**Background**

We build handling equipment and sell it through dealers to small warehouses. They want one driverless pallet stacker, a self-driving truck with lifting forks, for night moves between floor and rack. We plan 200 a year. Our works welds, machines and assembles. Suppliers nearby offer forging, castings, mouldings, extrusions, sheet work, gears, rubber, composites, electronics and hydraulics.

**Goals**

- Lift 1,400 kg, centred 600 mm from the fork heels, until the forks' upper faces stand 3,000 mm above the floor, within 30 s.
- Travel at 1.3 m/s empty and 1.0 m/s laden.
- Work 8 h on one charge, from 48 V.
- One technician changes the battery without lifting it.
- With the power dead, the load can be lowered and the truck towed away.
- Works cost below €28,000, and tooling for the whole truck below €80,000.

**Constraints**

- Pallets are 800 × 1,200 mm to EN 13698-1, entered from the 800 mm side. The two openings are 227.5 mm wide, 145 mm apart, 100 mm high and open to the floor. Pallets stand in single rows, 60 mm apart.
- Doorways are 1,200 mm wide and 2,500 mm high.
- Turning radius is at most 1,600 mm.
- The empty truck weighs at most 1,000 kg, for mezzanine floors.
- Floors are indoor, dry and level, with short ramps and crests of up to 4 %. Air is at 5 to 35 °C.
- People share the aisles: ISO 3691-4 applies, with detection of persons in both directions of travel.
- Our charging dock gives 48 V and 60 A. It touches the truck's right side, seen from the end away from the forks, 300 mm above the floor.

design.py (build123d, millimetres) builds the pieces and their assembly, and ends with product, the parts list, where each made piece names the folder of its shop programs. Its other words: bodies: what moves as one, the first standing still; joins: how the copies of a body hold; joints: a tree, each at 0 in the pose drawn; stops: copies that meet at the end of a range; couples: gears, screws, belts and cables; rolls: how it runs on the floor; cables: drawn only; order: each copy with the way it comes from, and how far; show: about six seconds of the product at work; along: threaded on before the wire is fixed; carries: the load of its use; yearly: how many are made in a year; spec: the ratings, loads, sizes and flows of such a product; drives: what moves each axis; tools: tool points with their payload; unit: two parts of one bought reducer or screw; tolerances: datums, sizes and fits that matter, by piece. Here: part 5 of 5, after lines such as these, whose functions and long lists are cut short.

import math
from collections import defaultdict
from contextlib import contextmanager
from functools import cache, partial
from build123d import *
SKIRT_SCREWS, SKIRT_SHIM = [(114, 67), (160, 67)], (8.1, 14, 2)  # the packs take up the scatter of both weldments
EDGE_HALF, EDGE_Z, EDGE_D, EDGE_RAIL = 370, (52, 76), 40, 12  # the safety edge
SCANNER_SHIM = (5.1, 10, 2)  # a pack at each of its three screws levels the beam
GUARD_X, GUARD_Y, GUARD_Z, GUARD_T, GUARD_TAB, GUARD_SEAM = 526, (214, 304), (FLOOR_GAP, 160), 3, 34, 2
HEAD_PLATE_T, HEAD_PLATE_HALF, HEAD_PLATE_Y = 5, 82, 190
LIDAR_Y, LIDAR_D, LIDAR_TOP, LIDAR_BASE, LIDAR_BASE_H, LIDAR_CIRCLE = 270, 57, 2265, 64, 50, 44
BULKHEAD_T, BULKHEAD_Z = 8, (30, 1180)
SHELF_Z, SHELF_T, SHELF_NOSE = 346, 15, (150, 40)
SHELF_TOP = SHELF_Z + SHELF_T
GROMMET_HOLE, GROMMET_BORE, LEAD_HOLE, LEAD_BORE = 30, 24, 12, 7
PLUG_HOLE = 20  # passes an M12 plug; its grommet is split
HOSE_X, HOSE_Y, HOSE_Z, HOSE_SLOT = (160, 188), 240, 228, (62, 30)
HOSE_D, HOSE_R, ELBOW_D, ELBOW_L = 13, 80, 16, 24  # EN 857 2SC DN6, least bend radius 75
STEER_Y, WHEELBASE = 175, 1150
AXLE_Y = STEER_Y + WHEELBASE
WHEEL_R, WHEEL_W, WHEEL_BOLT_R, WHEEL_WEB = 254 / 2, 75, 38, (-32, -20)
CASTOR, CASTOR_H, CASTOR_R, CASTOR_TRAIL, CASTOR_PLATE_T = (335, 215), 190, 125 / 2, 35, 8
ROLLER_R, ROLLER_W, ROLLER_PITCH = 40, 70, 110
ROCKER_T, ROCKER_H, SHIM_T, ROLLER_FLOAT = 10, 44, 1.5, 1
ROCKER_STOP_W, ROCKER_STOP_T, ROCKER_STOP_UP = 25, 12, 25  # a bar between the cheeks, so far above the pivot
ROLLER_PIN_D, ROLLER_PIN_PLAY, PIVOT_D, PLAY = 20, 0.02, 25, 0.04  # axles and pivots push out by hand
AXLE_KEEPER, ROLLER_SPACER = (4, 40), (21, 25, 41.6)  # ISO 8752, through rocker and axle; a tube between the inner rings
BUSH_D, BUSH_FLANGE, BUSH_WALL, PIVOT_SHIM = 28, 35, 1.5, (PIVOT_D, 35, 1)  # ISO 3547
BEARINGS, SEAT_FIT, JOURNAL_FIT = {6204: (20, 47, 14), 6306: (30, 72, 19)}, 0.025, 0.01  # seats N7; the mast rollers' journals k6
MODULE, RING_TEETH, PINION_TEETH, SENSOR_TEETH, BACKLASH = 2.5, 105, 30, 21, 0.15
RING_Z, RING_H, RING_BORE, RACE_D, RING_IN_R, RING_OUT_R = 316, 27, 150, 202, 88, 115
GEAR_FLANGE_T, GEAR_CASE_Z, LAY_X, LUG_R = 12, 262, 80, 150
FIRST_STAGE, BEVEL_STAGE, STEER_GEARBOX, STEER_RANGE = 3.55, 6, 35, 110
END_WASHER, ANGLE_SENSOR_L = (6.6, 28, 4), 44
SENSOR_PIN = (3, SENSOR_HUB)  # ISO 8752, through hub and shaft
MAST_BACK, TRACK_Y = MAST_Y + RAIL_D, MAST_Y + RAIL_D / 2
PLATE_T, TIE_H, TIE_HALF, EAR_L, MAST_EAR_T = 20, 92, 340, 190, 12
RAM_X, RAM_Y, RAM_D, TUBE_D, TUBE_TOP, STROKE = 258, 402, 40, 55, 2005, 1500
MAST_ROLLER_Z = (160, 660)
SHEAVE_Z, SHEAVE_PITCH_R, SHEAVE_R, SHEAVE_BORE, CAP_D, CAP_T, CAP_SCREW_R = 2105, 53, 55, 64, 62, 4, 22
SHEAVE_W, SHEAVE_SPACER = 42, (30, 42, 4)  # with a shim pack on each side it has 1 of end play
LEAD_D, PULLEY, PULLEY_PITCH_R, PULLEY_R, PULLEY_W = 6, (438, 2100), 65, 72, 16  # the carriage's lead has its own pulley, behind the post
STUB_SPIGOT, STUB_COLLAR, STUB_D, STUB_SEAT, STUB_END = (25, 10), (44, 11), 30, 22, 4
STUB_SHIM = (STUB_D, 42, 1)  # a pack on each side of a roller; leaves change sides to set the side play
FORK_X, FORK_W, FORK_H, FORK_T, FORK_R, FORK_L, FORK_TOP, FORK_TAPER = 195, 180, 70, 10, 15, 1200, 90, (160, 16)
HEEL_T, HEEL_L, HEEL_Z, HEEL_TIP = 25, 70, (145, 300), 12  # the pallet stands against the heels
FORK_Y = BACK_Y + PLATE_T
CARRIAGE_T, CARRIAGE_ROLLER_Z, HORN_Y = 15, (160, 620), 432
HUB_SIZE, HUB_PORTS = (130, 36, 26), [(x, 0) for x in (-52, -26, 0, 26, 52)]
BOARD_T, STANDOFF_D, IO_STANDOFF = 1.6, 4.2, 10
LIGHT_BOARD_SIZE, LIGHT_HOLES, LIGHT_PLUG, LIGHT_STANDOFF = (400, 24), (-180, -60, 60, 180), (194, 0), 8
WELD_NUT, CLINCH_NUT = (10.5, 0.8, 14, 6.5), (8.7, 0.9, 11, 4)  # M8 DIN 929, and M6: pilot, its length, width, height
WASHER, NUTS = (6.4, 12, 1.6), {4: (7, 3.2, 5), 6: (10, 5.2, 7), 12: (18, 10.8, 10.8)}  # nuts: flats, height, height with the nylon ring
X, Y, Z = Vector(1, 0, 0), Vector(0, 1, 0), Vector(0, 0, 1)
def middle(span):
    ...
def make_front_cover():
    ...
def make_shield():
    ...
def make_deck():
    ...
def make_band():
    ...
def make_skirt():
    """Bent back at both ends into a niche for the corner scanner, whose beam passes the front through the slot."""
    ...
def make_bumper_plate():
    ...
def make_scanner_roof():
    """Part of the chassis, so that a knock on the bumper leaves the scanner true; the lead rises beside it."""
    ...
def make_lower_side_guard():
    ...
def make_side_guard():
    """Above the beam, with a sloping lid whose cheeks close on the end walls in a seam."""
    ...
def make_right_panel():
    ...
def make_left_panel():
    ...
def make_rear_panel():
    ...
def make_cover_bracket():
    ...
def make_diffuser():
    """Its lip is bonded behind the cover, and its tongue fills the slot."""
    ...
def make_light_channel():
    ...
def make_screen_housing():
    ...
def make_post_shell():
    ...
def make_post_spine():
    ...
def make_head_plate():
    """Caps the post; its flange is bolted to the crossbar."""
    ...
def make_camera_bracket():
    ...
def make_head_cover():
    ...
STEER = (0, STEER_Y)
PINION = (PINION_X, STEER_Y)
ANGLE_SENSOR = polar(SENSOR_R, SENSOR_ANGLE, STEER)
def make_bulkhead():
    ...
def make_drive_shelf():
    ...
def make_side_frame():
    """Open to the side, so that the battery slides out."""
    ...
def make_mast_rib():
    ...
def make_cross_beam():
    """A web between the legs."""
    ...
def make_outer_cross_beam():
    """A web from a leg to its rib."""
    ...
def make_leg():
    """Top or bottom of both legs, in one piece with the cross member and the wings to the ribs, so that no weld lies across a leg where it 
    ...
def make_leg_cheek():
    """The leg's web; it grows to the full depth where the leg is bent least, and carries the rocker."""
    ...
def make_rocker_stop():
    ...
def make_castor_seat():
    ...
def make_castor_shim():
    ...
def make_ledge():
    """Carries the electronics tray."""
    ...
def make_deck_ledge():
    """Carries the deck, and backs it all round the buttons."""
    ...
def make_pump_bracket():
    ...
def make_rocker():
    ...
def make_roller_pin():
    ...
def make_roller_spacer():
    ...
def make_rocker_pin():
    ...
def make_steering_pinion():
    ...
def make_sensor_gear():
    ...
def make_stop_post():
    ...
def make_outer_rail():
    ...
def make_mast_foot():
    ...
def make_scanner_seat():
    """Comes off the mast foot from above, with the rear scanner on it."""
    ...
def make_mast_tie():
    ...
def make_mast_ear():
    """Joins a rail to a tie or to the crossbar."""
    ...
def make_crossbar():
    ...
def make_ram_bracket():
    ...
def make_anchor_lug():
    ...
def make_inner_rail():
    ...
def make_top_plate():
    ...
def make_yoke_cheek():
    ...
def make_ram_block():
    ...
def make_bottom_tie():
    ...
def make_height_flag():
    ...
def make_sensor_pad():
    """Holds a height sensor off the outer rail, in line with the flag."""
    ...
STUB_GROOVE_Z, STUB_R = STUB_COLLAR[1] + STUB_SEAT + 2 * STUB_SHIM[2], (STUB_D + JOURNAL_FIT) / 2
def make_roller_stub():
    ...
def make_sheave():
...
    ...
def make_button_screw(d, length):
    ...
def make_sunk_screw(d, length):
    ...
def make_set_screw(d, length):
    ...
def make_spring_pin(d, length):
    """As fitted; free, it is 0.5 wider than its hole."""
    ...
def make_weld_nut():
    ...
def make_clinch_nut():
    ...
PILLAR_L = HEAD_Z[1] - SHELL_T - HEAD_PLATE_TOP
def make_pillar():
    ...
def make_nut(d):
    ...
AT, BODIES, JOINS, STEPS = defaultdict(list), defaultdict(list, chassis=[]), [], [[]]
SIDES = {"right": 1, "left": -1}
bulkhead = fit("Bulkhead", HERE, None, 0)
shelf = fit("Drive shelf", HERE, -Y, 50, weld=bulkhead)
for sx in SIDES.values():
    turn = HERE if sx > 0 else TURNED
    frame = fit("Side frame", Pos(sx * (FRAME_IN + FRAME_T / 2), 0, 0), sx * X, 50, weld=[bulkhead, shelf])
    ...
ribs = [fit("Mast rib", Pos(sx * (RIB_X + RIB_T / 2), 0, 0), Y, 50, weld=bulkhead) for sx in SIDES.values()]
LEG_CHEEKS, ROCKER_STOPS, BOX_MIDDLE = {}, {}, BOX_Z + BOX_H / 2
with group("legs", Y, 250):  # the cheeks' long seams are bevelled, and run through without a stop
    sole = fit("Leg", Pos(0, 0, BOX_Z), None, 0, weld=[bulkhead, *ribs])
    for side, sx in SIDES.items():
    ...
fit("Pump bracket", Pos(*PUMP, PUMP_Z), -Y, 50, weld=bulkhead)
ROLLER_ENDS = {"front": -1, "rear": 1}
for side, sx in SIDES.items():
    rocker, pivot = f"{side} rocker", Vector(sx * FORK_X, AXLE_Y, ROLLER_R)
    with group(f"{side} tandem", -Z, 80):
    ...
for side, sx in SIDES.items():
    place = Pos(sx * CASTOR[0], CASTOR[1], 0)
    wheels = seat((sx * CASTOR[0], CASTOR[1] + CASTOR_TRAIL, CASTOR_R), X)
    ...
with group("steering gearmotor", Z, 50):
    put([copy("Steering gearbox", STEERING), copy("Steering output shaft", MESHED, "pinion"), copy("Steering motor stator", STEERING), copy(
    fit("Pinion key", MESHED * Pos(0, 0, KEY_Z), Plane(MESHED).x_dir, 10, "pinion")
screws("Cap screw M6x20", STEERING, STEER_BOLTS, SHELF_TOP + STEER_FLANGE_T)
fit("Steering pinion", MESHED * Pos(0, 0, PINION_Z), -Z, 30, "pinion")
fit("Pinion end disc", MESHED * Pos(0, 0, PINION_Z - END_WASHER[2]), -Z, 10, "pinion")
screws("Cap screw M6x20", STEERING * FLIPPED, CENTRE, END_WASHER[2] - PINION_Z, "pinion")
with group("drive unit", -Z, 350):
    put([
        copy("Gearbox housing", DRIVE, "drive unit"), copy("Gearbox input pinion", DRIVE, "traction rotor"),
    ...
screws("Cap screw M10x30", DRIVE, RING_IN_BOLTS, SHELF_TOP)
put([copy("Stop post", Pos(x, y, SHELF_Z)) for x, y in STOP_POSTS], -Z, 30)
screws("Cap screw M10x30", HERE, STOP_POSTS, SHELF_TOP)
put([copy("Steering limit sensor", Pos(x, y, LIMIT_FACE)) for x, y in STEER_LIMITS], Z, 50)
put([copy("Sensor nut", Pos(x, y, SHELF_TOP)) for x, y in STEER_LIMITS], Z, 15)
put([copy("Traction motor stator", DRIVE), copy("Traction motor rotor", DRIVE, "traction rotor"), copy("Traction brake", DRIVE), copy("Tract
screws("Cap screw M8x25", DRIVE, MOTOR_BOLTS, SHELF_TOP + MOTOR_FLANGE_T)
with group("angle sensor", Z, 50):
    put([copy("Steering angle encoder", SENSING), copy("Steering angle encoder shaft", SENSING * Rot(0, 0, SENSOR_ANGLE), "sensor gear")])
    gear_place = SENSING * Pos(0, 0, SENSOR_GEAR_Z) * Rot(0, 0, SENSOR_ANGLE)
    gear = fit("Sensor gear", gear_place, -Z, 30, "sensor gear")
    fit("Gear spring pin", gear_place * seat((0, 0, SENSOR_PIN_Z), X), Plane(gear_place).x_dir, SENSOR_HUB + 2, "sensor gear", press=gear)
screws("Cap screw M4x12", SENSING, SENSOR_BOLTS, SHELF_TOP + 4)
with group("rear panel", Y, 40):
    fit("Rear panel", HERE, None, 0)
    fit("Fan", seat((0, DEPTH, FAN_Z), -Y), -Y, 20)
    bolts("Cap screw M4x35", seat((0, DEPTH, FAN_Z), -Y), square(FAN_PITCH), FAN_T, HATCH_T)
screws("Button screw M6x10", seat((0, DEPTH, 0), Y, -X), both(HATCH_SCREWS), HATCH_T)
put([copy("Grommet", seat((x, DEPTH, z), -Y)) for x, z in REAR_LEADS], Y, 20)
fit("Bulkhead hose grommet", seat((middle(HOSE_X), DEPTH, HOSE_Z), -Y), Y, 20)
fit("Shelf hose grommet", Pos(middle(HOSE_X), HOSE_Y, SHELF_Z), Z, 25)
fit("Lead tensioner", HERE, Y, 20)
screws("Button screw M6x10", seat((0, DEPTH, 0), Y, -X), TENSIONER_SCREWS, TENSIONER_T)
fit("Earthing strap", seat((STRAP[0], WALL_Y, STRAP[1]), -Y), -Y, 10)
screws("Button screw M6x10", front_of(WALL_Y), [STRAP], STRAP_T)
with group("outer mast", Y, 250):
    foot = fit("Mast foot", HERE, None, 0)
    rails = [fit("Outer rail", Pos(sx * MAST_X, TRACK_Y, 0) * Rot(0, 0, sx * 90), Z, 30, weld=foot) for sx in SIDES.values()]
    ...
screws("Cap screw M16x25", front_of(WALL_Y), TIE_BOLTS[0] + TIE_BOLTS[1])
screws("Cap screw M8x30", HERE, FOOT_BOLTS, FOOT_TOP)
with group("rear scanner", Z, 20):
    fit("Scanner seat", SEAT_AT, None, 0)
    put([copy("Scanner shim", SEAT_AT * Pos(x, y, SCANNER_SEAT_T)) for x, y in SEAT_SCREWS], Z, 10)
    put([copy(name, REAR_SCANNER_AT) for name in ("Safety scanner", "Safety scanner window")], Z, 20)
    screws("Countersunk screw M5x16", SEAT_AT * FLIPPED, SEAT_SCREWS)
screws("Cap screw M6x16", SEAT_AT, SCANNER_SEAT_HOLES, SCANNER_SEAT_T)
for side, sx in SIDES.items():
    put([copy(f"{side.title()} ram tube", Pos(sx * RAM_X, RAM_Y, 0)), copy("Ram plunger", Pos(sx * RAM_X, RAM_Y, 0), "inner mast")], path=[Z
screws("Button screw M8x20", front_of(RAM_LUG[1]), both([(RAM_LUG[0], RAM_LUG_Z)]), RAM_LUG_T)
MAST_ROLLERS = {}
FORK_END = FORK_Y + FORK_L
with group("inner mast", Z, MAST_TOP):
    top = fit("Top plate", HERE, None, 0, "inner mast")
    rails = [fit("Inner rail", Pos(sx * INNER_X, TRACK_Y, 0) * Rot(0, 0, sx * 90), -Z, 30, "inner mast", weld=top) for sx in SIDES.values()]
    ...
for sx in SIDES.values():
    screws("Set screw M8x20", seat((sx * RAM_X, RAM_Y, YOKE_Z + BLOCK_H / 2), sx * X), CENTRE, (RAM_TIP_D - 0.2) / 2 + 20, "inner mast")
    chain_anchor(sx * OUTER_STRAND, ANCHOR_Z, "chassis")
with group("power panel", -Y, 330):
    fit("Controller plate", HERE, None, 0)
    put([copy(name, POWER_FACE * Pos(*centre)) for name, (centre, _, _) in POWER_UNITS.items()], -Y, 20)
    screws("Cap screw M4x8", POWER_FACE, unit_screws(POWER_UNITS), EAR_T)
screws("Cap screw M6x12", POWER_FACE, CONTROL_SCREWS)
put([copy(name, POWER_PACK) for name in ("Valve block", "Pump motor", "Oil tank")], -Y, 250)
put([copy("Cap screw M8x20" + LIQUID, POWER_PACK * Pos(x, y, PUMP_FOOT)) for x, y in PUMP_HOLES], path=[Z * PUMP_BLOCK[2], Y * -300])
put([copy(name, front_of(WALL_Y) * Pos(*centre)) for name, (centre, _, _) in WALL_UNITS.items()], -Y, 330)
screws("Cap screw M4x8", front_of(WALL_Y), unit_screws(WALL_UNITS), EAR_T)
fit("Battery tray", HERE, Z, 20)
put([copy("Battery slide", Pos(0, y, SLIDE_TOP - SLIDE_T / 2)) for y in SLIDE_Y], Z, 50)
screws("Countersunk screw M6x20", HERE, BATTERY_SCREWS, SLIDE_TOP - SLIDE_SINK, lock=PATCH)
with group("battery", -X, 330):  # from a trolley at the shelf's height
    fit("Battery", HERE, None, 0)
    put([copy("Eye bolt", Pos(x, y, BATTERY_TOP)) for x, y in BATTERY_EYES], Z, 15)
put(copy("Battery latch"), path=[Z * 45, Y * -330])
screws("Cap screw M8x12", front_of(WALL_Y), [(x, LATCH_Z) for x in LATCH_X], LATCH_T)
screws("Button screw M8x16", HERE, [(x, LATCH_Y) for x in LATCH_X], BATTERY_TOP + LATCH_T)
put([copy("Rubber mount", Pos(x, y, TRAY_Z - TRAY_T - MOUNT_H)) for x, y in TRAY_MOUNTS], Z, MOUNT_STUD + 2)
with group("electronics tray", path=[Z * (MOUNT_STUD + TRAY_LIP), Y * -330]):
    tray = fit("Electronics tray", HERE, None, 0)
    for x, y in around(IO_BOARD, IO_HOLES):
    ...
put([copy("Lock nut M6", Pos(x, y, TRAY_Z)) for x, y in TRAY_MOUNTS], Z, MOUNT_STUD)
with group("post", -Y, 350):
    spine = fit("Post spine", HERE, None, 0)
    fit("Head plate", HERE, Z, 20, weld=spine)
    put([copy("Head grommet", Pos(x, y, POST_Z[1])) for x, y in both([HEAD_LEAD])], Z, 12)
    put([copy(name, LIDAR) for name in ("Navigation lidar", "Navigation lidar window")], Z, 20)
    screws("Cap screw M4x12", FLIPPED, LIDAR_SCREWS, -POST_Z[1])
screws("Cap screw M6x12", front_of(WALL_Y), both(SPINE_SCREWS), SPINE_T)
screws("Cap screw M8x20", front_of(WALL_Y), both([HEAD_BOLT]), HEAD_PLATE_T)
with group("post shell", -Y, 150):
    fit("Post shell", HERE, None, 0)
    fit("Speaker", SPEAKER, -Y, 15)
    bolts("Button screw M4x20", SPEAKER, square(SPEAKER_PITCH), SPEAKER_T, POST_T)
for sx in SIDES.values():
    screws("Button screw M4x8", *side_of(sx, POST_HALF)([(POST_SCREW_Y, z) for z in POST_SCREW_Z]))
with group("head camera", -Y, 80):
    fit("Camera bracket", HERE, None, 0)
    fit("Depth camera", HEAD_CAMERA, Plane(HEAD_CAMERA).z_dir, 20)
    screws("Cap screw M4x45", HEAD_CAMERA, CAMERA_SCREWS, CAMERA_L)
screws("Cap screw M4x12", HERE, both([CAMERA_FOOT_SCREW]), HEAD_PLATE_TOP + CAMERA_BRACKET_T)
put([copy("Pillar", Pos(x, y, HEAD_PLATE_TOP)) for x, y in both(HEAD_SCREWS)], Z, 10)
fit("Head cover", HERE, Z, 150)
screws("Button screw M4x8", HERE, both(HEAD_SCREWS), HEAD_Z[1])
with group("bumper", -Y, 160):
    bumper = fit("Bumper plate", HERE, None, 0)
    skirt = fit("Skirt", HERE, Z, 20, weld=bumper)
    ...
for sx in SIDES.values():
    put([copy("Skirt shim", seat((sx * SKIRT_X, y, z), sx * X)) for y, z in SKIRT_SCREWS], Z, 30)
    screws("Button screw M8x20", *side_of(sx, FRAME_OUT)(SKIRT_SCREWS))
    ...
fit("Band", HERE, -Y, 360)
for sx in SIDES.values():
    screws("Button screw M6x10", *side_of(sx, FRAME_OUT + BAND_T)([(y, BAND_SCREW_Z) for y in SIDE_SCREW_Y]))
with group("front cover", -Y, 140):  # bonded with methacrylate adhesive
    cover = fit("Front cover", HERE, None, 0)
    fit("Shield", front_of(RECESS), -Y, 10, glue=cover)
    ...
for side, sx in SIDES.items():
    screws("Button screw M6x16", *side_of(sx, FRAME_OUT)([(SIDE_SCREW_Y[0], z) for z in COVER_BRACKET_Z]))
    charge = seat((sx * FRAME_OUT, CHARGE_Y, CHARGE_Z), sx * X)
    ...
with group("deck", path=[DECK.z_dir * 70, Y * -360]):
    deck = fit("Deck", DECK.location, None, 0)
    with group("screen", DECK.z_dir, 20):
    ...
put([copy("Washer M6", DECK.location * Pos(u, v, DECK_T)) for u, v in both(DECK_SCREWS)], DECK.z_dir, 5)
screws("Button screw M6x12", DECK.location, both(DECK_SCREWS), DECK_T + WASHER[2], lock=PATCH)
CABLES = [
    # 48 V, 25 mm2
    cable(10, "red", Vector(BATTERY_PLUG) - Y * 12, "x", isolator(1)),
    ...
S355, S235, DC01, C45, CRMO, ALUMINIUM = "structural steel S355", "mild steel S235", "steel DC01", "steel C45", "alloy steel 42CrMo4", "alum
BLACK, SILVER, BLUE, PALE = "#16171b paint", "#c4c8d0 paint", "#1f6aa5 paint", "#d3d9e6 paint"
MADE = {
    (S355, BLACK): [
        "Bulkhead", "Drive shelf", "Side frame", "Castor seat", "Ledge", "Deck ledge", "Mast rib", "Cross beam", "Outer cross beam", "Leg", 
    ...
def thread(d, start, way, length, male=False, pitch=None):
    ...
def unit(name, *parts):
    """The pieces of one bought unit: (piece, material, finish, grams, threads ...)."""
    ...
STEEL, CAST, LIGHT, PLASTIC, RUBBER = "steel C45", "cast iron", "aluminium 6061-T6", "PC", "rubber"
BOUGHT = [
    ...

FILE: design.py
    unit("charging socket with cap and pilot contact, 48 V 60 A", ("Charging socket", PLASTIC, "black plastic", 260)),
    unit("rubber grommet for a 30 hole in 8 mm", ("Grommet", RUBBER, "black rubber", 5)),
    unit("split rubber grommet for a 20 hole in 5 mm", ("Head grommet", RUBBER, "black rubber", 3)),
    unit("oval rubber grommet for a 62 x 30 slot in 8 mm", ("Bulkhead hose grommet", RUBBER, "black rubber", 8)),
    unit("oval rubber grommet for a 62 x 30 slot in 15 mm", ("Shelf hose grommet", RUBBER, "black rubber", 12)),
    unit("antistatic strap, conductive rubber", ("Earthing strap", RUBBER, "black rubber", 8)),
    unit("male-female hexagon standoff M4 x 50 + 8, 7 across flats, brass", ("Pillar", "brass C360", "brass", 16, thread(4, (0, 0, 0), -Z, 8, True), thread(4, (0, 0, PILLAR_L), -Z, 10))),
    unit("parallel key DIN 6885, form B, 6 x 6 x 20", ("Pinion key", STEEL, "steel", 5)),
    unit("shaft end disc 28 x 4 with a 6.6 hole, zinc steel", ("Pinion end disc", STEEL, "zinc steel", 18)),
    unit("deep-groove ball bearing 6306-2RS, 30 x 72 x 19, 16 kN static",
         ("Bearing 6306 inner ring", "bearing steel 100Cr6", "steel", 110), ("Bearing 6306 outer ring", "bearing steel 100Cr6", "steel", 240)),
    unit("hexagon weld nut DIN 929 M8", ("Weld nut M8", S235, BLACK, 6, thread(8, (0, 0, WELD_NUT[3]), -Z, WELD_NUT[3] + WELD_NUT[1]))),
    unit("rubber strain relief bush for a 12 hole in 20 mm, for leads to 7", ("Lead bush", RUBBER, "black rubber", 2)),
    unit("rubber strain relief bush for a 12 hole in 25 mm, for leads to 7", ("Heel bush", RUBBER, "black rubber", 2)),
    unit("cable clamp DIN 3015-1, group 1, two ribbed aluminium shells, for 6 mm", ("Lead clamp", LIGHT, "aluminium", 30)),
    unit("shim ring DIN 988 5 x 10, pack of 2 in leaves of 0.1 to 0.5", ("Scanner shim", STEEL, "steel", 1)),
    unit("shim ring DIN 988 8 x 14, pack of 2 in leaves of 0.5", ("Skirt shim", STEEL, "steel", 2)),
    unit("spacer ring 30 x 42 x 4, ground steel", ("Sheave spacer", STEEL, "steel", 21)),
    unit("shim ring DIN 988 30 x 42, pack of 1 in leaves of 0.1 to 0.5", ("Mast shim", STEEL, "steel", 5)),
    unit("shim ring DIN 988 20 x 28 x 1.5", ("Roller shim", STEEL, "steel", 4)),
    unit("slotted spring pin ISO 8752 3 x 24, heavy duty, 6.32 kN", ("Gear spring pin", "spring steel", "blackened steel", 0.8)),
    unit("slotted spring pin ISO 8752 4 x 40, heavy duty, 11.24 kN", ("Axle spring pin", "spring steel", "blackened steel", 2.4)),
    unit("shim ring DIN 988 25 x 35 x 1", ("Pivot shim", STEEL, "steel", 4)),
    unit("shaft circlip DIN 471 25 x 1.2, groove 23.9 x 1.3", ("Pivot circlip", "spring steel", "blackened steel", 2)),
    unit("shaft circlip DIN 471 30 x 1.5, groove 28.6 x 1.6", ("Roller circlip", "spring steel", "blackened steel", 3)),
]

STANDARDS = {"Cap screw": "ISO4762", "Button screw": "ISO7380", "Countersunk screw": "ISO10642", "Set screw": "ISO4026",
             "Nut": "ISO4032", "Lock nut": "ISO10511", "Washer": "ISO7089", "Clinch nut": "CLINCH", "Standoff": "STANDOFF"}
PIECES = {name: {"folder": name.lower().replace(" ", "_"), "material": material, "finish": finish} for (material, finish), names in MADE.items() for name in names}
PIECES.update({name: entry for parts in BOUGHT for name, entry in parts.items()})
PIECES.update({name: {"bought": f"{code} {name.split(',')[0].split()[-1]}"} for name in AT for kind, code in STANDARDS.items() if name.startswith(kind)})
PIECES.update({f"Bearing 6204 {part} ring": {"bought": "BEARING 6204"} for part in ("inner", "outer")})
for name in ("Pivot circlip", "Roller circlip", "Gear spring pin", "Axle spring pin"):
    PIECES[name]["flexible"] = True
PIECES["Split pin"]["set"] = True  # it goes in straight, and its legs are then bent apart


def hinge(name, on, moves, at, axis, **more):
    return {"name": name, "type": "hinge", "on": on, "moves": moves, "at": list(at), "axis": list(axis), **more}


def slide(name, on, moves, at):
    return {"name": name, "type": "slide", "on": on, "moves": moves, "at": list(at), "axis": list(Z), "range": [0, STROKE]}


STOP_EDGE = Vector(ROCKER_STOP_UP, ROCKER_STOP_W / 2)
ROCKER_SWING = round(math.degrees(math.acos(ROCKER_H / 2 / STOP_EDGE.length)) - STOP_EDGE.get_angle(X), 1)
JOINTS = [
    hinge("steer", "chassis", "drive unit", (*STEER, RING_Z), Z, range=[-STEER_RANGE, STEER_RANGE]),
    hinge("traction", "drive unit", "drive wheel", (*STEER, WHEEL_R), X),
    hinge("layshaft", "drive unit", "layshaft", (LAY_X, STEER_Y, STAGE_Z), Z),
    hinge("traction rotor", "drive unit", "traction rotor", (*STEER, MOTOR_TOP), Z),
    hinge("pinion", "chassis", "pinion", (*PINION, SHELF_TOP), Z),
    hinge("steering rotor", "chassis", "steering rotor", (*PINION, STEER_CASE_TOP), Z),
    hinge("sensor gear", "chassis", "sensor gear", (*ANGLE_SENSOR, SHELF_TOP), Z),
    slide("lift", "chassis", "inner mast", (0, TRACK_Y, middle(MAST_ROLLER_Z))),
    slide("carriage", "inner mast", "carriage", (0, TRACK_Y, middle(CARRIAGE_ROLLER_Z))),
    *(hinge(name, body, name, at, X) for name, (body, at) in MAST_ROLLERS.items()),
    hinge("lead pulley", "inner mast", "lead pulley", (0, *PULLEY), X),
]
for side, sx in SIDES.items():
    JOINTS += [
        hinge(f"{side} sheave", "inner mast", f"{side} sheave", (sx * RAM_X, RAM_Y, SHEAVE_Z), Y),
        hinge(f"{side} castor", "chassis", f"{side} castor", (sx * CASTOR[0], CASTOR[1], SWIVEL_Z), Z),
        hinge(f"{side} castor wheels", f"{side} castor", f"{side} castor wheels", (sx * CASTOR[0], CASTOR[1] + CASTOR_TRAIL, CASTOR_R), X),
        hinge(f"{side} rocker", "chassis", f"{side} rocker", (sx * FORK_X, AXLE_Y, ROLLER_R), X, range=[-ROCKER_SWING, ROCKER_SWING]),  # swings on a step in the floor
        *(hinge(f"{side} {end} roller", f"{side} rocker", f"{side} {end} roller", (sx * FORK_X, AXLE_Y + sy * ROLLER_PITCH / 2, ROLLER_R), X) for end, sy in ROLLER_ENDS.items()),
    ]
PAYLOAD_KG, LOAD_CENTRE = 1400, 600

if __name__ == "__main__":
    assembly = Compound(children=[
        *[at * make_bulkhead() for at in AT["Bulkhead"]],  # Bulkhead
        *[at * make_drive_shelf() for at in AT["Drive shelf"]],  # Drive shelf
        *[at * make_side_frame() for at in AT["Side frame"]],  # Side frame
        *[at * make_weld_nut() for at in AT["Weld nut M8"]],  # Weld nut M8
        *[at * make_castor_seat() for at in AT["Castor seat"]],  # Castor seat
        *[at * make_ledge() for at in AT["Ledge"]],  # Ledge
        *[at * make_deck_ledge() for at in AT["Deck ledge"]],  # Deck ledge
        *[at * make_mast_rib() for at in AT["Mast rib"]],  # Mast rib
        *[at * make_cross_beam() for at in AT["Cross beam"]],  # Cross beam
        *[at * make_outer_cross_beam() for at in AT["Outer cross beam"]],  # Outer cross beam
        *[at * make_leg() for at in AT["Leg"]],  # Leg
        *[at * make_leg_cheek() for at in AT["Leg cheek"]],  # Leg cheek
        *[at * make_rocker_stop() for at in AT["Rocker stop"]],  # Rocker stop
        *[at * make_pump_bracket() for at in AT["Pump bracket"]],  # Pump bracket
        *[at * make_rocker() for at in AT["Rocker"]],  # Rocker
        *[at * make_rocker_bush() for at in AT["Rocker bush"]],  # Rocker bush
        *[at * make_load_roller() for at in AT["Load roller"]],  # Load roller
        *[at * make_bearing_ring(6204, outer=False) for at in AT["Bearing 6204 inner ring"]],  # Bearing 6204 inner ring
        *[at * make_bearing_ring(6204, outer=True) for at in AT["Bearing 6204 outer ring"]],  # Bearing 6204 outer ring
        *[at * make_roller_pin() for at in AT["Roller pin"]],  # Roller pin
        *[at * make_roller_spacer() for at in AT["Roller spacer"]],  # Roller spacer
        *[at * make_spring_pin(*AXLE_KEEPER) for at in AT["Axle spring pin"]],  # Axle spring pin
        *[at * make_ring(ROLLER_PIN_D, 28, SHIM_T) for at in AT["Roller shim"]],  # Roller shim
        *[at * make_ring(*PIVOT_SHIM) for at in AT["Pivot shim"]],  # Pivot shim
        *[at * make_rocker_pin() for at in AT["Rocker pin"]],  # Rocker pin
        *[at * make_circlip(PIVOT_D) for at in AT["Pivot circlip"]],  # Pivot circlip
        *[at * make_cap_screw(8, 20) for at in AT["Cap screw M8x20, thread lock"]],  # Cap screw M8x20, thread lock
        *[at * make_castor_plate() for at in AT["Castor plate"]],  # Castor plate
        *[at * make_castor_fork() for at in AT["Castor fork"]],  # Castor fork
        *[at * make_castor_wheels() for at in AT["Castor wheels"]],  # Castor wheels
        *[at * make_castor_shim() for at in AT["Castor shim"]],  # Castor shim
        *[at * make_steering_gearbox() for at in AT["Steering gearbox"]],  # Steering gearbox
        *[at * make_steering_output() for at in AT["Steering output shaft"]],  # Steering output shaft
        *[at * make_steering_stator() for at in AT["Steering motor stator"]],  # Steering motor stator
        *[at * make_steering_rotor() for at in AT["Steering motor rotor"]],  # Steering motor rotor
        *[at * make_key() for at in AT["Pinion key"]],  # Pinion key
        *[at * make_cap_screw(6, 20) for at in AT["Cap screw M6x20, thread lock"]],  # Cap screw M6x20, thread lock
        *[at * make_steering_pinion() for at in AT["Steering pinion"]],  # Steering pinion
        *[at * make_ring(*END_WASHER) for at in AT["Pinion end disc"]],  # Pinion end disc
        *[at * make_gearbox_housing() for at in AT["Gearbox housing"]],  # Gearbox housing
        *[at * make_gearbox_input() for at in AT["Gearbox input pinion"]],  # Gearbox input pinion
        *[at * make_gearbox_layshaft() for at in AT["Gearbox layshaft"]],  # Gearbox layshaft
        *[at * make_gearbox_output() for at in AT["Gearbox wheel shaft"]],  # Gearbox wheel shaft
        *[at * make_ring(WHEEL_SHAFT, *WHEEL_SEAL) for at in AT["Gearbox shaft seal"]],  # Gearbox shaft seal
        *[at * make_ring(WHEEL_SHAFT + 0.05, *WHEEL_BEARING) for at in AT["Gearbox taper bearing"]],  # Gearbox taper bearing
        *[at * make_coupling_hub(90) for at in AT["Coupling lower hub"]],  # Coupling lower hub
        *[at * make_coupling_disc() for at in AT["Coupling disc"]],  # Coupling disc
        *[at * make_coupling_hub(0) for at in AT["Coupling upper hub"]],  # Coupling upper hub
        *[at * make_slewing_ring_gear() for at in AT["Slewing ring gear"]],  # Slewing ring gear
        *[at * make_slewing_ring_inner() for at in AT["Slewing ring race"]],  # Slewing ring race
        *[at * make_cap_screw(10, 30) for at in AT["Cap screw M10x30, thread lock"]],  # Cap screw M10x30, thread lock
        *[at * make_drive_wheel() for at in AT["Drive wheel"]],  # Drive wheel
        *[at * make_drive_tyre() for at in AT["Drive tyre"]],  # Drive tyre
        *[at * make_cap_screw(10, 25) for at in AT["Cap screw M10x25, thread lock"]],  # Cap screw M10x25, thread lock
        *[at * make_stop_post() for at in AT["Stop post"]],  # Stop post
        *[at * make_barrel_sensor() for at in AT["Steering limit sensor"]],  # Steering limit sensor
        *[at * make_sensor_nut() for at in AT["Sensor nut"]],  # Sensor nut
        *[at * make_traction_stator() for at in AT["Traction motor stator"]],  # Traction motor stator
        *[at * make_traction_rotor() for at in AT["Traction motor rotor"]],  # Traction motor rotor
        *[at * make_traction_brake() for at in AT["Traction brake"]],  # Traction brake
        *[at * make_traction_encoder() for at in AT["Traction encoder"]],  # Traction encoder
        *[at * make_cap_screw(8, 25) for at in AT["Cap screw M8x25, thread lock"]],  # Cap screw M8x25, thread lock
        *[at * make_angle_sensor() for at in AT["Steering angle encoder"]],  # Steering angle encoder
        *[at * make_angle_sensor_shaft() for at in AT["Steering angle encoder shaft"]],  # Steering angle encoder shaft
        *[at * make_sensor_gear() for at in AT["Sensor gear"]],  # Sensor gear
        *[at * make_spring_pin(*SENSOR_PIN) for at in AT["Gear spring pin"]],  # Gear spring pin
        *[at * make_cap_screw(4, 12) for at in AT["Cap screw M4x12, locking nylon patch"]],  # Cap screw M4x12, locking nylon patch
        *[at * make_rear_panel() for at in AT["Rear panel"]],  # Rear panel
        *[at * make_fan() for at in AT["Fan"]],  # Fan
        *[at * make_cap_screw(4, 35) for at in AT["Cap screw M4x35"]],  # Cap screw M4x35
        *[at * make_nut(4) for at in AT["Lock nut M4"]],  # Lock nut M4
        *[at * make_button_screw(6, 10) for at in AT["Button screw M6x10, thread lock"]],  # Button screw M6x10, thread lock
        *[at * make_grommet(GROMMET_BORE, GROMMET_HOLE, BULKHEAD_T) for at in AT["Grommet"]],  # Grommet
        *[at * make_hose_grommet(BULKHEAD_T) for at in AT["Bulkhead hose grommet"]],  # Bulkhead hose grommet
        *[at * make_hose_grommet(SHELF_T) for at in AT["Shelf hose grommet"]],  # Shelf hose grommet
        *[at * make_lead_tensioner() for at in AT["Lead tensioner"]],  # Lead tensioner
        *[at * make_earthing_strap() for at in AT["Earthing strap"]],  # Earthing strap
        *[at * make_mast_foot() for at in AT["Mast foot"]],  # Mast foot
        *[at * make_outer_rail() for at in AT["Outer rail"]],  # Outer rail
        *[at * make_mast_ear() for at in AT["Mast ear"]],  # Mast ear
        *[at * make_mast_tie() for at in AT["Mast tie"]],  # Mast tie
        *[at * make_crossbar() for at in AT["Crossbar"]],  # Crossbar
        *[at * make_anchor_lug() for at in AT["Anchor lug"]],  # Anchor lug
        *[at * make_ram_bracket() for at in AT["Ram bracket"]],  # Ram bracket
        *[at * make_grommet(LEAD_BORE, LEAD_HOLE, PLATE_T) for at in AT["Lead bush"]],  # Lead bush
        *[at * make_grommet(LEAD_BORE, LEAD_HOLE, HEEL_T + FORK_T) for at in AT["Heel bush"]],  # Heel bush
        *[at * make_lead_clamp() for at in AT["Lead clamp"]],  # Lead clamp
        *[at * make_cap_screw(6, 35) for at in AT["Cap screw M6x35, thread lock"]],  # Cap screw M6x35, thread lock
        *[at * make_rubber_pad() for at in AT["Carriage pad"]],  # Carriage pad
        *[at * make_scanner() for at in AT["Safety scanner"]],  # Safety scanner
        *[at * make_scanner_window() for at in AT["Safety scanner window"]],  # Safety scanner window
        *[at * make_scanner_seat() for at in AT["Scanner seat"]],  # Scanner seat
        *[at * make_ring(*SCANNER_SHIM) for at in AT["Scanner shim"]],  # Scanner shim
        *[at * make_sunk_screw(5, 16) for at in AT["Countersunk screw M5x16, thread lock"]],  # Countersunk screw M5x16, thread lock
        *[at * make_height_encoder() for at in AT["Height encoder"]],  # Height encoder
        *[at * make_cap_screw(5, 12) for at in AT["Cap screw M5x12, thread lock"]],  # Cap screw M5x12, thread lock
        *[at * make_height_limit() for at in AT["Height limit sensor"]],  # Height limit sensor
        *[at * make_height_limit() for at in AT["Travel height switch"]],  # Travel height switch
        *[at * make_sensor_pad() for at in AT["Sensor pad"]],  # Sensor pad
        *[at * make_cap_screw(4, 20) for at in AT["Cap screw M4x20, locking nylon patch"]],  # Cap screw M4x20, locking nylon patch
        *[at * make_cap_screw(16, 25) for at in AT["Cap screw M16x25, thread lock"]],  # Cap screw M16x25, thread lock
        *[at * make_cap_screw(8, 30) for at in AT["Cap screw M8x30, thread lock"]],  # Cap screw M8x30, thread lock
        *[at * make_ram_tube(1) for at in AT["Right ram tube"]],  # Right ram tube
        *[at * make_ram_plunger() for at in AT["Ram plunger"]],  # Ram plunger
        *[at * make_ram_tube(-1) for at in AT["Left ram tube"]],  # Left ram tube
        *[at * make_top_plate() for at in AT["Top plate"]],  # Top plate
        *[at * make_inner_rail() for at in AT["Inner rail"]],  # Inner rail
        *[at * make_yoke_cheek() for at in AT["Yoke cheek"]],  # Yoke cheek
        *[at * make_ram_block() for at in AT["Ram block"]],  # Ram block
        *[at * make_pulley_hanger() for at in AT["Pulley hanger"]],  # Pulley hanger
        *[at * make_pulley_stud() for at in AT["Lead pulley stud"]],  # Lead pulley stud
        *[at * make_lead_pulley() for at in AT["Lead pulley"]],  # Lead pulley
        *[at * make_roller_stub() for at in AT["Roller stub"]],  # Roller stub
        *[at * make_ring(*STUB_SHIM) for at in AT["Mast shim"]],  # Mast shim
        *[at * make_mast_roller_inner() for at in AT["Mast roller inner ring"]],  # Mast roller inner ring
        *[at * make_mast_roller_outer() for at in AT["Mast roller"]],  # Mast roller
        *[at * make_circlip(STUB_D) for at in AT["Roller circlip"]],  # Roller circlip
        *[at * make_sheave() for at in AT["Sheave"]],  # Sheave
        *[at * make_bearing_ring(6306, outer=False) for at in AT["Bearing 6306 inner ring"]],  # Bearing 6306 inner ring
        *[at * make_bearing_ring(6306, outer=True) for at in AT["Bearing 6306 outer ring"]],  # Bearing 6306 outer ring
        *[at * make_ring(*SHEAVE_SPACER) for at in AT["Sheave spacer"]],  # Sheave spacer
        *[at * make_sheave_pin() for at in AT["Sheave pin"]],  # Sheave pin
        *[at * make_sheave_cap() for at in AT["Sheave cap"]],  # Sheave cap
        *[at * make_button_screw(8, 16) for at in AT["Button screw M8x16, thread lock"]],  # Button screw M8x16, thread lock
        *[at * make_button_screw(5, 12) for at in AT["Button screw M5x12, thread lock"]],  # Button screw M5x12, thread lock
        *[at * make_carriage_plate() for at in AT["Carriage plate"]],  # Carriage plate
        *[at * make_carriage_cheek() for at in AT["Carriage cheek"]],  # Carriage cheek
        *[at * make_chain_beam() for at in AT["Chain beam"]],  # Chain beam
        *[at * make_fork() for at in AT["Fork"]],  # Fork
        *[at * make_fork_tip() for at in AT["Fork tip"]],  # Fork tip
        *[at * make_conduit() for at in AT["Conduit"]],  # Conduit
        *[at * make_fork_heel() for at in AT["Fork heel"]],  # Fork heel
        *[at * make_fork_stiffener() for at in AT["Fork stiffener"]],  # Fork stiffener
        *[at * make_barrel_sensor() for at in AT["Fork photocell"]],  # Fork photocell
        *[at * make_camera() for at in AT["Depth camera"]],  # Depth camera
        *[at * make_cap_screw(4, 45) for at in AT["Cap screw M4x45, locking nylon patch"]],  # Cap screw M4x45, locking nylon patch
        *[at * make_terminal_unit(HUB_SIZE, tuple(HUB_PORTS)) for at in AT["Sensor hub"]],  # Sensor hub
        *[at * make_pallet_flap() for at in AT["Pallet flap switch"]],  # Pallet flap switch
        *[at * make_cap_screw(6, 16) for at in AT["Cap screw M6x16, thread lock"]],  # Cap screw M6x16, thread lock
        *[at * make_chain_anchor() for at in AT["Chain anchor"]],  # Chain anchor
        *[at * make_nut(12) for at in AT["Nut M12"]],  # Nut M12
        *[at * make_split_pin() for at in AT["Split pin"]],  # Split pin
        *[at * make_bottom_tie() for at in AT["Bottom tie"]],  # Bottom tie
        *[at * make_height_flag() for at in AT["Height flag"]],  # Height flag
        *[at * make_set_screw(8, 20) for at in AT["Set screw M8x20, thread lock"]],  # Set screw M8x20, thread lock
        *[at * make_valve_block() for at in AT["Valve block"]],  # Valve block
        *[at * make_pump_motor() for at in AT["Pump motor"]],  # Pump motor
        *[at * make_oil_tank() for at in AT["Oil tank"]],  # Oil tank
        *[at * make_controller_plate() for at in AT["Controller plate"]],  # Controller plate
        *[at * make_power_unit("Traction driver") for at in AT["Traction driver"]],  # Traction driver
        *[at * make_power_unit("Steering driver") for at in AT["Steering driver"]],  # Steering driver
        *[at * make_isolator() for at in AT["Isolator"]],  # Isolator
        *[at * make_power_unit("Main fuse") for at in AT["Main fuse"]],  # Main fuse
        *[at * make_power_unit("Main contactor") for at in AT["Main contactor"]],  # Main contactor
        *[at * make_power_unit("Converter") for at in AT["Converter"]],  # Converter
        *[at * make_power_unit("Precharge relay") for at in AT["Precharge relay"]],  # Precharge relay
        *[at * make_power_unit("Pump controller") for at in AT["Pump controller"]],  # Pump controller
        *[at * make_power_unit("Charge contactor") for at in AT["Charge contactor"]],  # Charge contactor
        *[at * make_power_unit("Tilt sensor") for at in AT["Tilt sensor"]],  # Tilt sensor
        *[at * make_cap_screw(4, 8) for at in AT["Cap screw M4x8, locking nylon patch"]],  # Cap screw M4x8, locking nylon patch
        *[at * make_cap_screw(6, 12) for at in AT["Cap screw M6x12, thread lock"]],  # Cap screw M6x12, thread lock
        *[at * make_battery_tray() for at in AT["Battery tray"]],  # Battery tray
        *[at * make_battery_slide() for at in AT["Battery slide"]],  # Battery slide
        *[at * make_sunk_screw(6, 20) for at in AT["Countersunk screw M6x20, locking nylon patch"]],  # Countersunk screw M6x20, locking nylon patch
        *[at * make_battery() for at in AT["Battery"]],  # Battery
        *[at * make_eye_bolt() for at in AT["Eye bolt"]],  # Eye bolt
        *[at * make_battery_latch() for at in AT["Battery latch"]],  # Battery latch
        *[at * make_cap_screw(8, 12) for at in AT["Cap screw M8x12, thread lock"]],  # Cap screw M8x12, thread lock
        *[at * make_rubber_mount() for at in AT["Rubber mount"]],  # Rubber mount
        *[at * make_electronics_tray() for at in AT["Electronics tray"]],  # Electronics tray
        *[at * make_ring(3, STANDOFF_D, IO_STANDOFF) for at in AT["Standoff M3x10"]],  # Standoff M3x10
        *[at * make_io_board() for at in AT["IO board"]],  # IO board
        *[at * make_cap_screw(3, 6) for at in AT["Cap screw M3x6, locking nylon patch"]],  # Cap screw M3x6, locking nylon patch
        *[at * make_tray_unit("Navigation computer") for at in AT["Navigation computer"]],  # Navigation computer
        *[at * make_tray_unit("Safety controller") for at in AT["Safety controller"]],  # Safety controller
        *[at * make_tray_unit("Ethernet switch") for at in AT["Ethernet switch"]],  # Ethernet switch
        *[at * make_tray_unit("Wireless client") for at in AT["Wireless client"]],  # Wireless client
        *[at * make_cap_screw(4, 12) for at in AT["Cap screw M4x12"]],  # Cap screw M4x12
        *[at * make_nut(6) for at in AT["Lock nut M6"]],  # Lock nut M6
        *[at * make_post_spine() for at in AT["Post spine"]],  # Post spine
        *[at * make_head_plate() for at in AT["Head plate"]],  # Head plate
        *[at * make_camera_bracket() for at in AT["Camera bracket"]],  # Camera bracket
        *[at * make_grommet(LEAD_BORE, PLUG_HOLE, HEAD_PLATE_T) for at in AT["Head grommet"]],  # Head grommet
        *[at * make_lidar() for at in AT["Navigation lidar"]],  # Navigation lidar
        *[at * make_lidar_window() for at in AT["Navigation lidar window"]],  # Navigation lidar window
        *[at * make_post_shell() for at in AT["Post shell"]],  # Post shell
        *[at * make_speaker() for at in AT["Speaker"]],  # Speaker
        *[at * make_button_screw(4, 20) for at in AT["Button screw M4x20"]],  # Button screw M4x20
        *[at * make_button_screw(4, 8) for at in AT["Button screw M4x8, locking nylon patch"]],  # Button screw M4x8, locking nylon patch
        *[at * make_pillar() for at in AT["Pillar"]],  # Pillar
        *[at * make_head_cover() for at in AT["Head cover"]],  # Head cover
        *[at * make_bumper_plate() for at in AT["Bumper plate"]],  # Bumper plate
        *[at * make_skirt() for at in AT["Skirt"]],  # Skirt
        *[at * make_ring(*SKIRT_SHIM) for at in AT["Skirt shim"]],  # Skirt shim
        *[at * make_edge_rail() for at in AT["Safety edge rail"]],  # Safety edge rail
        *[at * make_safety_edge() for at in AT["Safety edge"]],  # Safety edge
        *[at * make_scanner_roof() for at in AT["Scanner roof"]],  # Scanner roof
        *[at * make_button_screw(5, 16) for at in AT["Button screw M5x16, thread lock"]],  # Button screw M5x16, thread lock
        *[at * make_side_guard() for at in AT["Side guard"]],  # Side guard
        *[at * make_lower_side_guard() for at in AT["Lower side guard"]],  # Lower side guard
        *[at * make_button_screw(8, 20) for at in AT["Button screw M8x20, thread lock"]],  # Button screw M8x20, thread lock
        *[at * make_band() for at in AT["Band"]],  # Band
        *[at * make_front_cover() for at in AT["Front cover"]],  # Front cover
        *[at * make_shield() for at in AT["Shield"]],  # Shield
        *[at * make_diffuser() for at in AT["Light diffuser"]],  # Light diffuser
        *[at * make_light_channel() for at in AT["Light channel"]],  # Light channel
        *[at * make_ring(3, STANDOFF_D, LIGHT_STANDOFF) for at in AT["Standoff M3x8"]],  # Standoff M3x8
        *[at * make_light_board() for at in AT["Light board"]],  # Light board
        *[at * make_corner_lamp() for at in AT["Corner lamp"]],  # Corner lamp
        *[at * make_cover_bracket() for at in AT["Cover bracket"]],  # Cover bracket
        *[at * make_clinch_nut() for at in AT["Clinch nut M6"]],  # Clinch nut M6
        *[at * make_control(*STOP_COLLAR) for at in AT["Stop button collar"]],  # Stop button collar
        *[at * make_stop_head() for at in AT["Stop button head"]],  # Stop button head
        *[at * make_contact_block() for at in AT["Stop button contacts"]],  # Stop button contacts
        *[at * make_button_screw(6, 16) for at in AT["Button screw M6x16, thread lock"]],  # Button screw M6x16, thread lock
        *[at * make_charging_block() for at in AT["Charging block"]],  # Charging block

        *[at * make_charging_plate() for at in AT["Charging plate"]],  # Charging plate
        *[at * make_button_screw(6, 20) for at in AT["Button screw M6x20, locking nylon patch"]],  # Button screw M6x20, locking nylon patch
        *[at * make_right_panel() for at in AT["Right panel"]],  # Right panel
        *[at * make_button_screw(6, 8) for at in AT["Button screw M6x8, thread lock"]],  # Button screw M6x8, thread lock
        *[at * make_charging_socket() for at in AT["Charging socket"]],  # Charging socket
        *[at * make_left_panel() for at in AT["Left panel"]],  # Left panel
        *[at * make_deck() for at in AT["Deck"]],  # Deck
        *[at * make_screen_housing() for at in AT["Screen housing"]],  # Screen housing
        *[at * make_display() for at in AT["Touch display"]],  # Touch display
        *[at * make_antenna() for at in AT["Antenna"]],  # Antenna
        *[at * make_control(30, 6, 40, 8) for at in AT["Deck stop button"]],  # Deck stop button
        *[at * make_contact_block() for at in AT["Deck stop button contacts"]],  # Deck stop button contacts
        *[at * make_key_switch() for at in AT["Key switch"]],  # Key switch
        *[at * make_contact_block() for at in AT["Key switch contacts"]],  # Key switch contacts
        *[at * make_control(30, 4, 24, 2) for at in AT["Push button"]],  # Push button
        *[at * make_contact_block() for at in AT["Push button contacts"]],  # Push button contacts
        *[at * make_ring(*WASHER) for at in AT["Washer M6"]],  # Washer M6
        *[at * make_button_screw(6, 12) for at in AT["Button screw M6x12, locking nylon patch"]],  # Button screw M6x12, locking nylon patch
    ])

product = {
    "name": "Autonomous pallet stacker, a laser-guided forklift mobile robot",
    "yearly": 200,
    "pieces": PIECES,
    "bodies": dict(BODIES),
    "joins": JOINS,
    "joints": JOINTS,
    "stops": [
        {"joint": "lift", "at": STROKE, "between": ["Ram plunger-1", "Right ram tube-1"]},
        {"joint": "lift", "at": 0, "between": ["Ram plunger-1", "Right ram tube-1"]},
        *({"joint": f"{side} rocker", "at": at, "between": list(pair)} for side, pair in ROCKER_STOPS.items() for at in (-ROCKER_SWING, ROCKER_SWING)),
    ],
    "couples": [
        {"follows": "layshaft", "drive": "traction", "ratio": BEVEL_STAGE, "between": ["Gearbox layshaft-1", "Gearbox wheel shaft-1"], "unit": True},
        {"follows": "traction rotor", "drive": "layshaft", "ratio": -FIRST_STAGE, "between": ["Gearbox input pinion-1", "Gearbox layshaft-1"], "unit": True},
        {"follows": "pinion", "drive": "steer", "ratio": -RING_TEETH / PINION_TEETH, "between": ["Steering pinion-1", "Slewing ring gear-1"]},
        {"follows": "steering rotor", "drive": "pinion", "ratio": STEER_GEARBOX, "between": ["Steering motor rotor-1", "Steering output shaft-1"], "unit": True},
        {"follows": "sensor gear", "drive": "steer", "ratio": -RING_TEETH / SENSOR_TEETH, "between": ["Sensor gear-1", "Slewing ring gear-1"]},
        {"follows": "carriage", "drive": "lift", "ratio": 1, "cable": True},
    ],
    "rolls": {
        "along": list(Y),
        "wheels": [
            ["traction", "Drive tyre-1"],
            *([f"{side} castor wheels", f"Castor wheels-{k}"] for k, side in enumerate(SIDES, 1)),
            *([name, f"Load roller-{k}"] for k, name in enumerate((f"{side} {end} roller" for side in SIDES for end in ROLLER_ENDS), 1)),
        ],
        "driven_by": "traction",
    },
    "drives": [
        {"joint": "traction", "by": ["Traction motor stator-1", "Traction motor rotor-1"], "rated": 113, "peak": 320, "speed": 680, "brake": True, "with": "steer"},
        {"joint": "steer", "by": ["Steering motor stator-1", "Steering motor rotor-1"], "rated": 140, "peak": 420, "speed": 147},
        # Both rams, at 14 and 16 MPa; 85 mm/s empty, 57 laden. They only push, weight lowers them, and the brake is the power pack's check valve
        {"joint": "lift", "by": ["Right ram tube-1", "Ram plunger-1"], "rated": 35000, "peak": 40000, "speed": 85, "brake": True},
    ],
    "tolerances": {  # bearing journals and seats
        "Roller pin": {"features": [{"at": [(ROLLER_PIN_D - ROLLER_PIN_PLAY) / 2, 0, 0], "size": "js6", "ra": 0.8}]},
        "Roller stub": {"features": [{"at": [STUB_R, 0, STUB_COLLAR[1] + STUB_SEAT / 2], "size": "js6", "ra": 0.8}]},
        "Sheave": {"features": [{"at": [(BEARINGS[6306][1] - SEAT_FIT) / 2, 0, z], "size": "JS7", "ra": 1.6} for z in (8, SHEAVE_W - 8)]},
    },
    "tools": [{"on": "Fork-1", "at": [FORK_X, FORK_Y + HEEL_L + LOAD_CENTRE, FORK_TOP], "payload_kg": PAYLOAD_KG}],  # both forks share it
    "carries": [{"on": ["Fork-1", "Fork-2"], "newtons": round(PAYLOAD_KG * 9.81)}],
    # 48 V, 160 A: battery, isolator, main fuse and main contactor feed the traction driver (39 A, 117 A peak), through a 20 A fuse the steering
    #   driver (10 A, 30 A peak), and the pump controller, which ramps the pump motor (65 A) and lets it creep. The precharge relay, behind the
    #   10 A fuse, fills their capacitors with 2.2 A at most before the main contactor closes.
    # Charging, 60 A: the hand socket goes to the battery's charge port, and its pilot contact (yellow) bars driving. The plates reach that port through
    #   the two-pole charge contactor, which closes only at the dock; elsewhere they are dead. The battery reports and is commanded over CAN (purple).
    # 24 V, 12 A: the converter, fed through the 10 A fuse ahead of the main contactor, runs only while the key switch enables it (grey). It supplies
    #   the computer, the safety controller, the switch and the IO board.
    # 5 V, 0.5 A: the IO board's own regulator.
    # Traction driver: motor (orange), brake (black), encoder (green). Steering driver: motor (orange), absolute encoder (green).
    # Safety controller: three stop buttons, three scanners and the safety edge in two channels, and the reset button (yellow); the traction,
    #   steering angle and height encoders (green), by which it switches the fields and holds creep speed; the steering limits (black). It frees full speed only
    #   while the travel height switch (yellow, two channels) sees the flag, and stops if the height encoder disagrees with it. When the
    #   tilt sensor (yellow, two channels) reports a slope, it bars lifting high, and driving with the forks high. It works the
    #   precharge relay and the main contactor, whose mirror contact it reads (grey), opens the lowering valve's lead (black), and takes the enable
    #   off the pump controller and torque off both drivers, which closes the brake (purple, with CANopen).
    # Computer: display, speaker, head camera (black), battery and IO board (purple). Switch: lidar, wireless client, safety controller (blue) and the
    #   carriage's hub, which serves the fork camera. Two coaxial leads (black) join the wireless client to its antennas.
    # IO board: key switch, push buttons, height limit and pressure sensor in; light strip, corner lamps, fan, lowering valve and charge contactor out.
    "cables": CABLES,
    "order": STEPS[0],
    "show": [
        {"move": {"traction": -360}, "seconds": 1.2},
        {"move": {"lift": STROKE}, "seconds": 1.8},
        {"move": {"lift": 100}, "seconds": 1.3},
        {"move": {"traction": 0}, "seconds": 1},
        {"move": {"steer": STEER_RANGE}, "seconds": 0.7},
        {"move": {"steer": 0, "lift": 0}, "seconds": 0.7},
    ],
    "spec": {  # for level floors: with 18 under its legs it takes slopes and crests of 5 % at most
        "size": [2 * GUARD_X, FORK_END + EDGE_D, LIDAR_TOP],
        "grams": 740000,
        "volts": 48, "watts": 550, "run_hours": 8,  # the mean draw over a shift
        "loads": [{"in": "Right ram tube-1", "bar": 140}],
        "flows": [{"of": "oil", "bar": 140, "in": [HOSE_X[1], RAM_Y - ELBOW_L + 2, HOSE_Z], "out": [RAM_X, RAM_Y, COLLAR_Z - 10], "bore": 6}],
    },
}
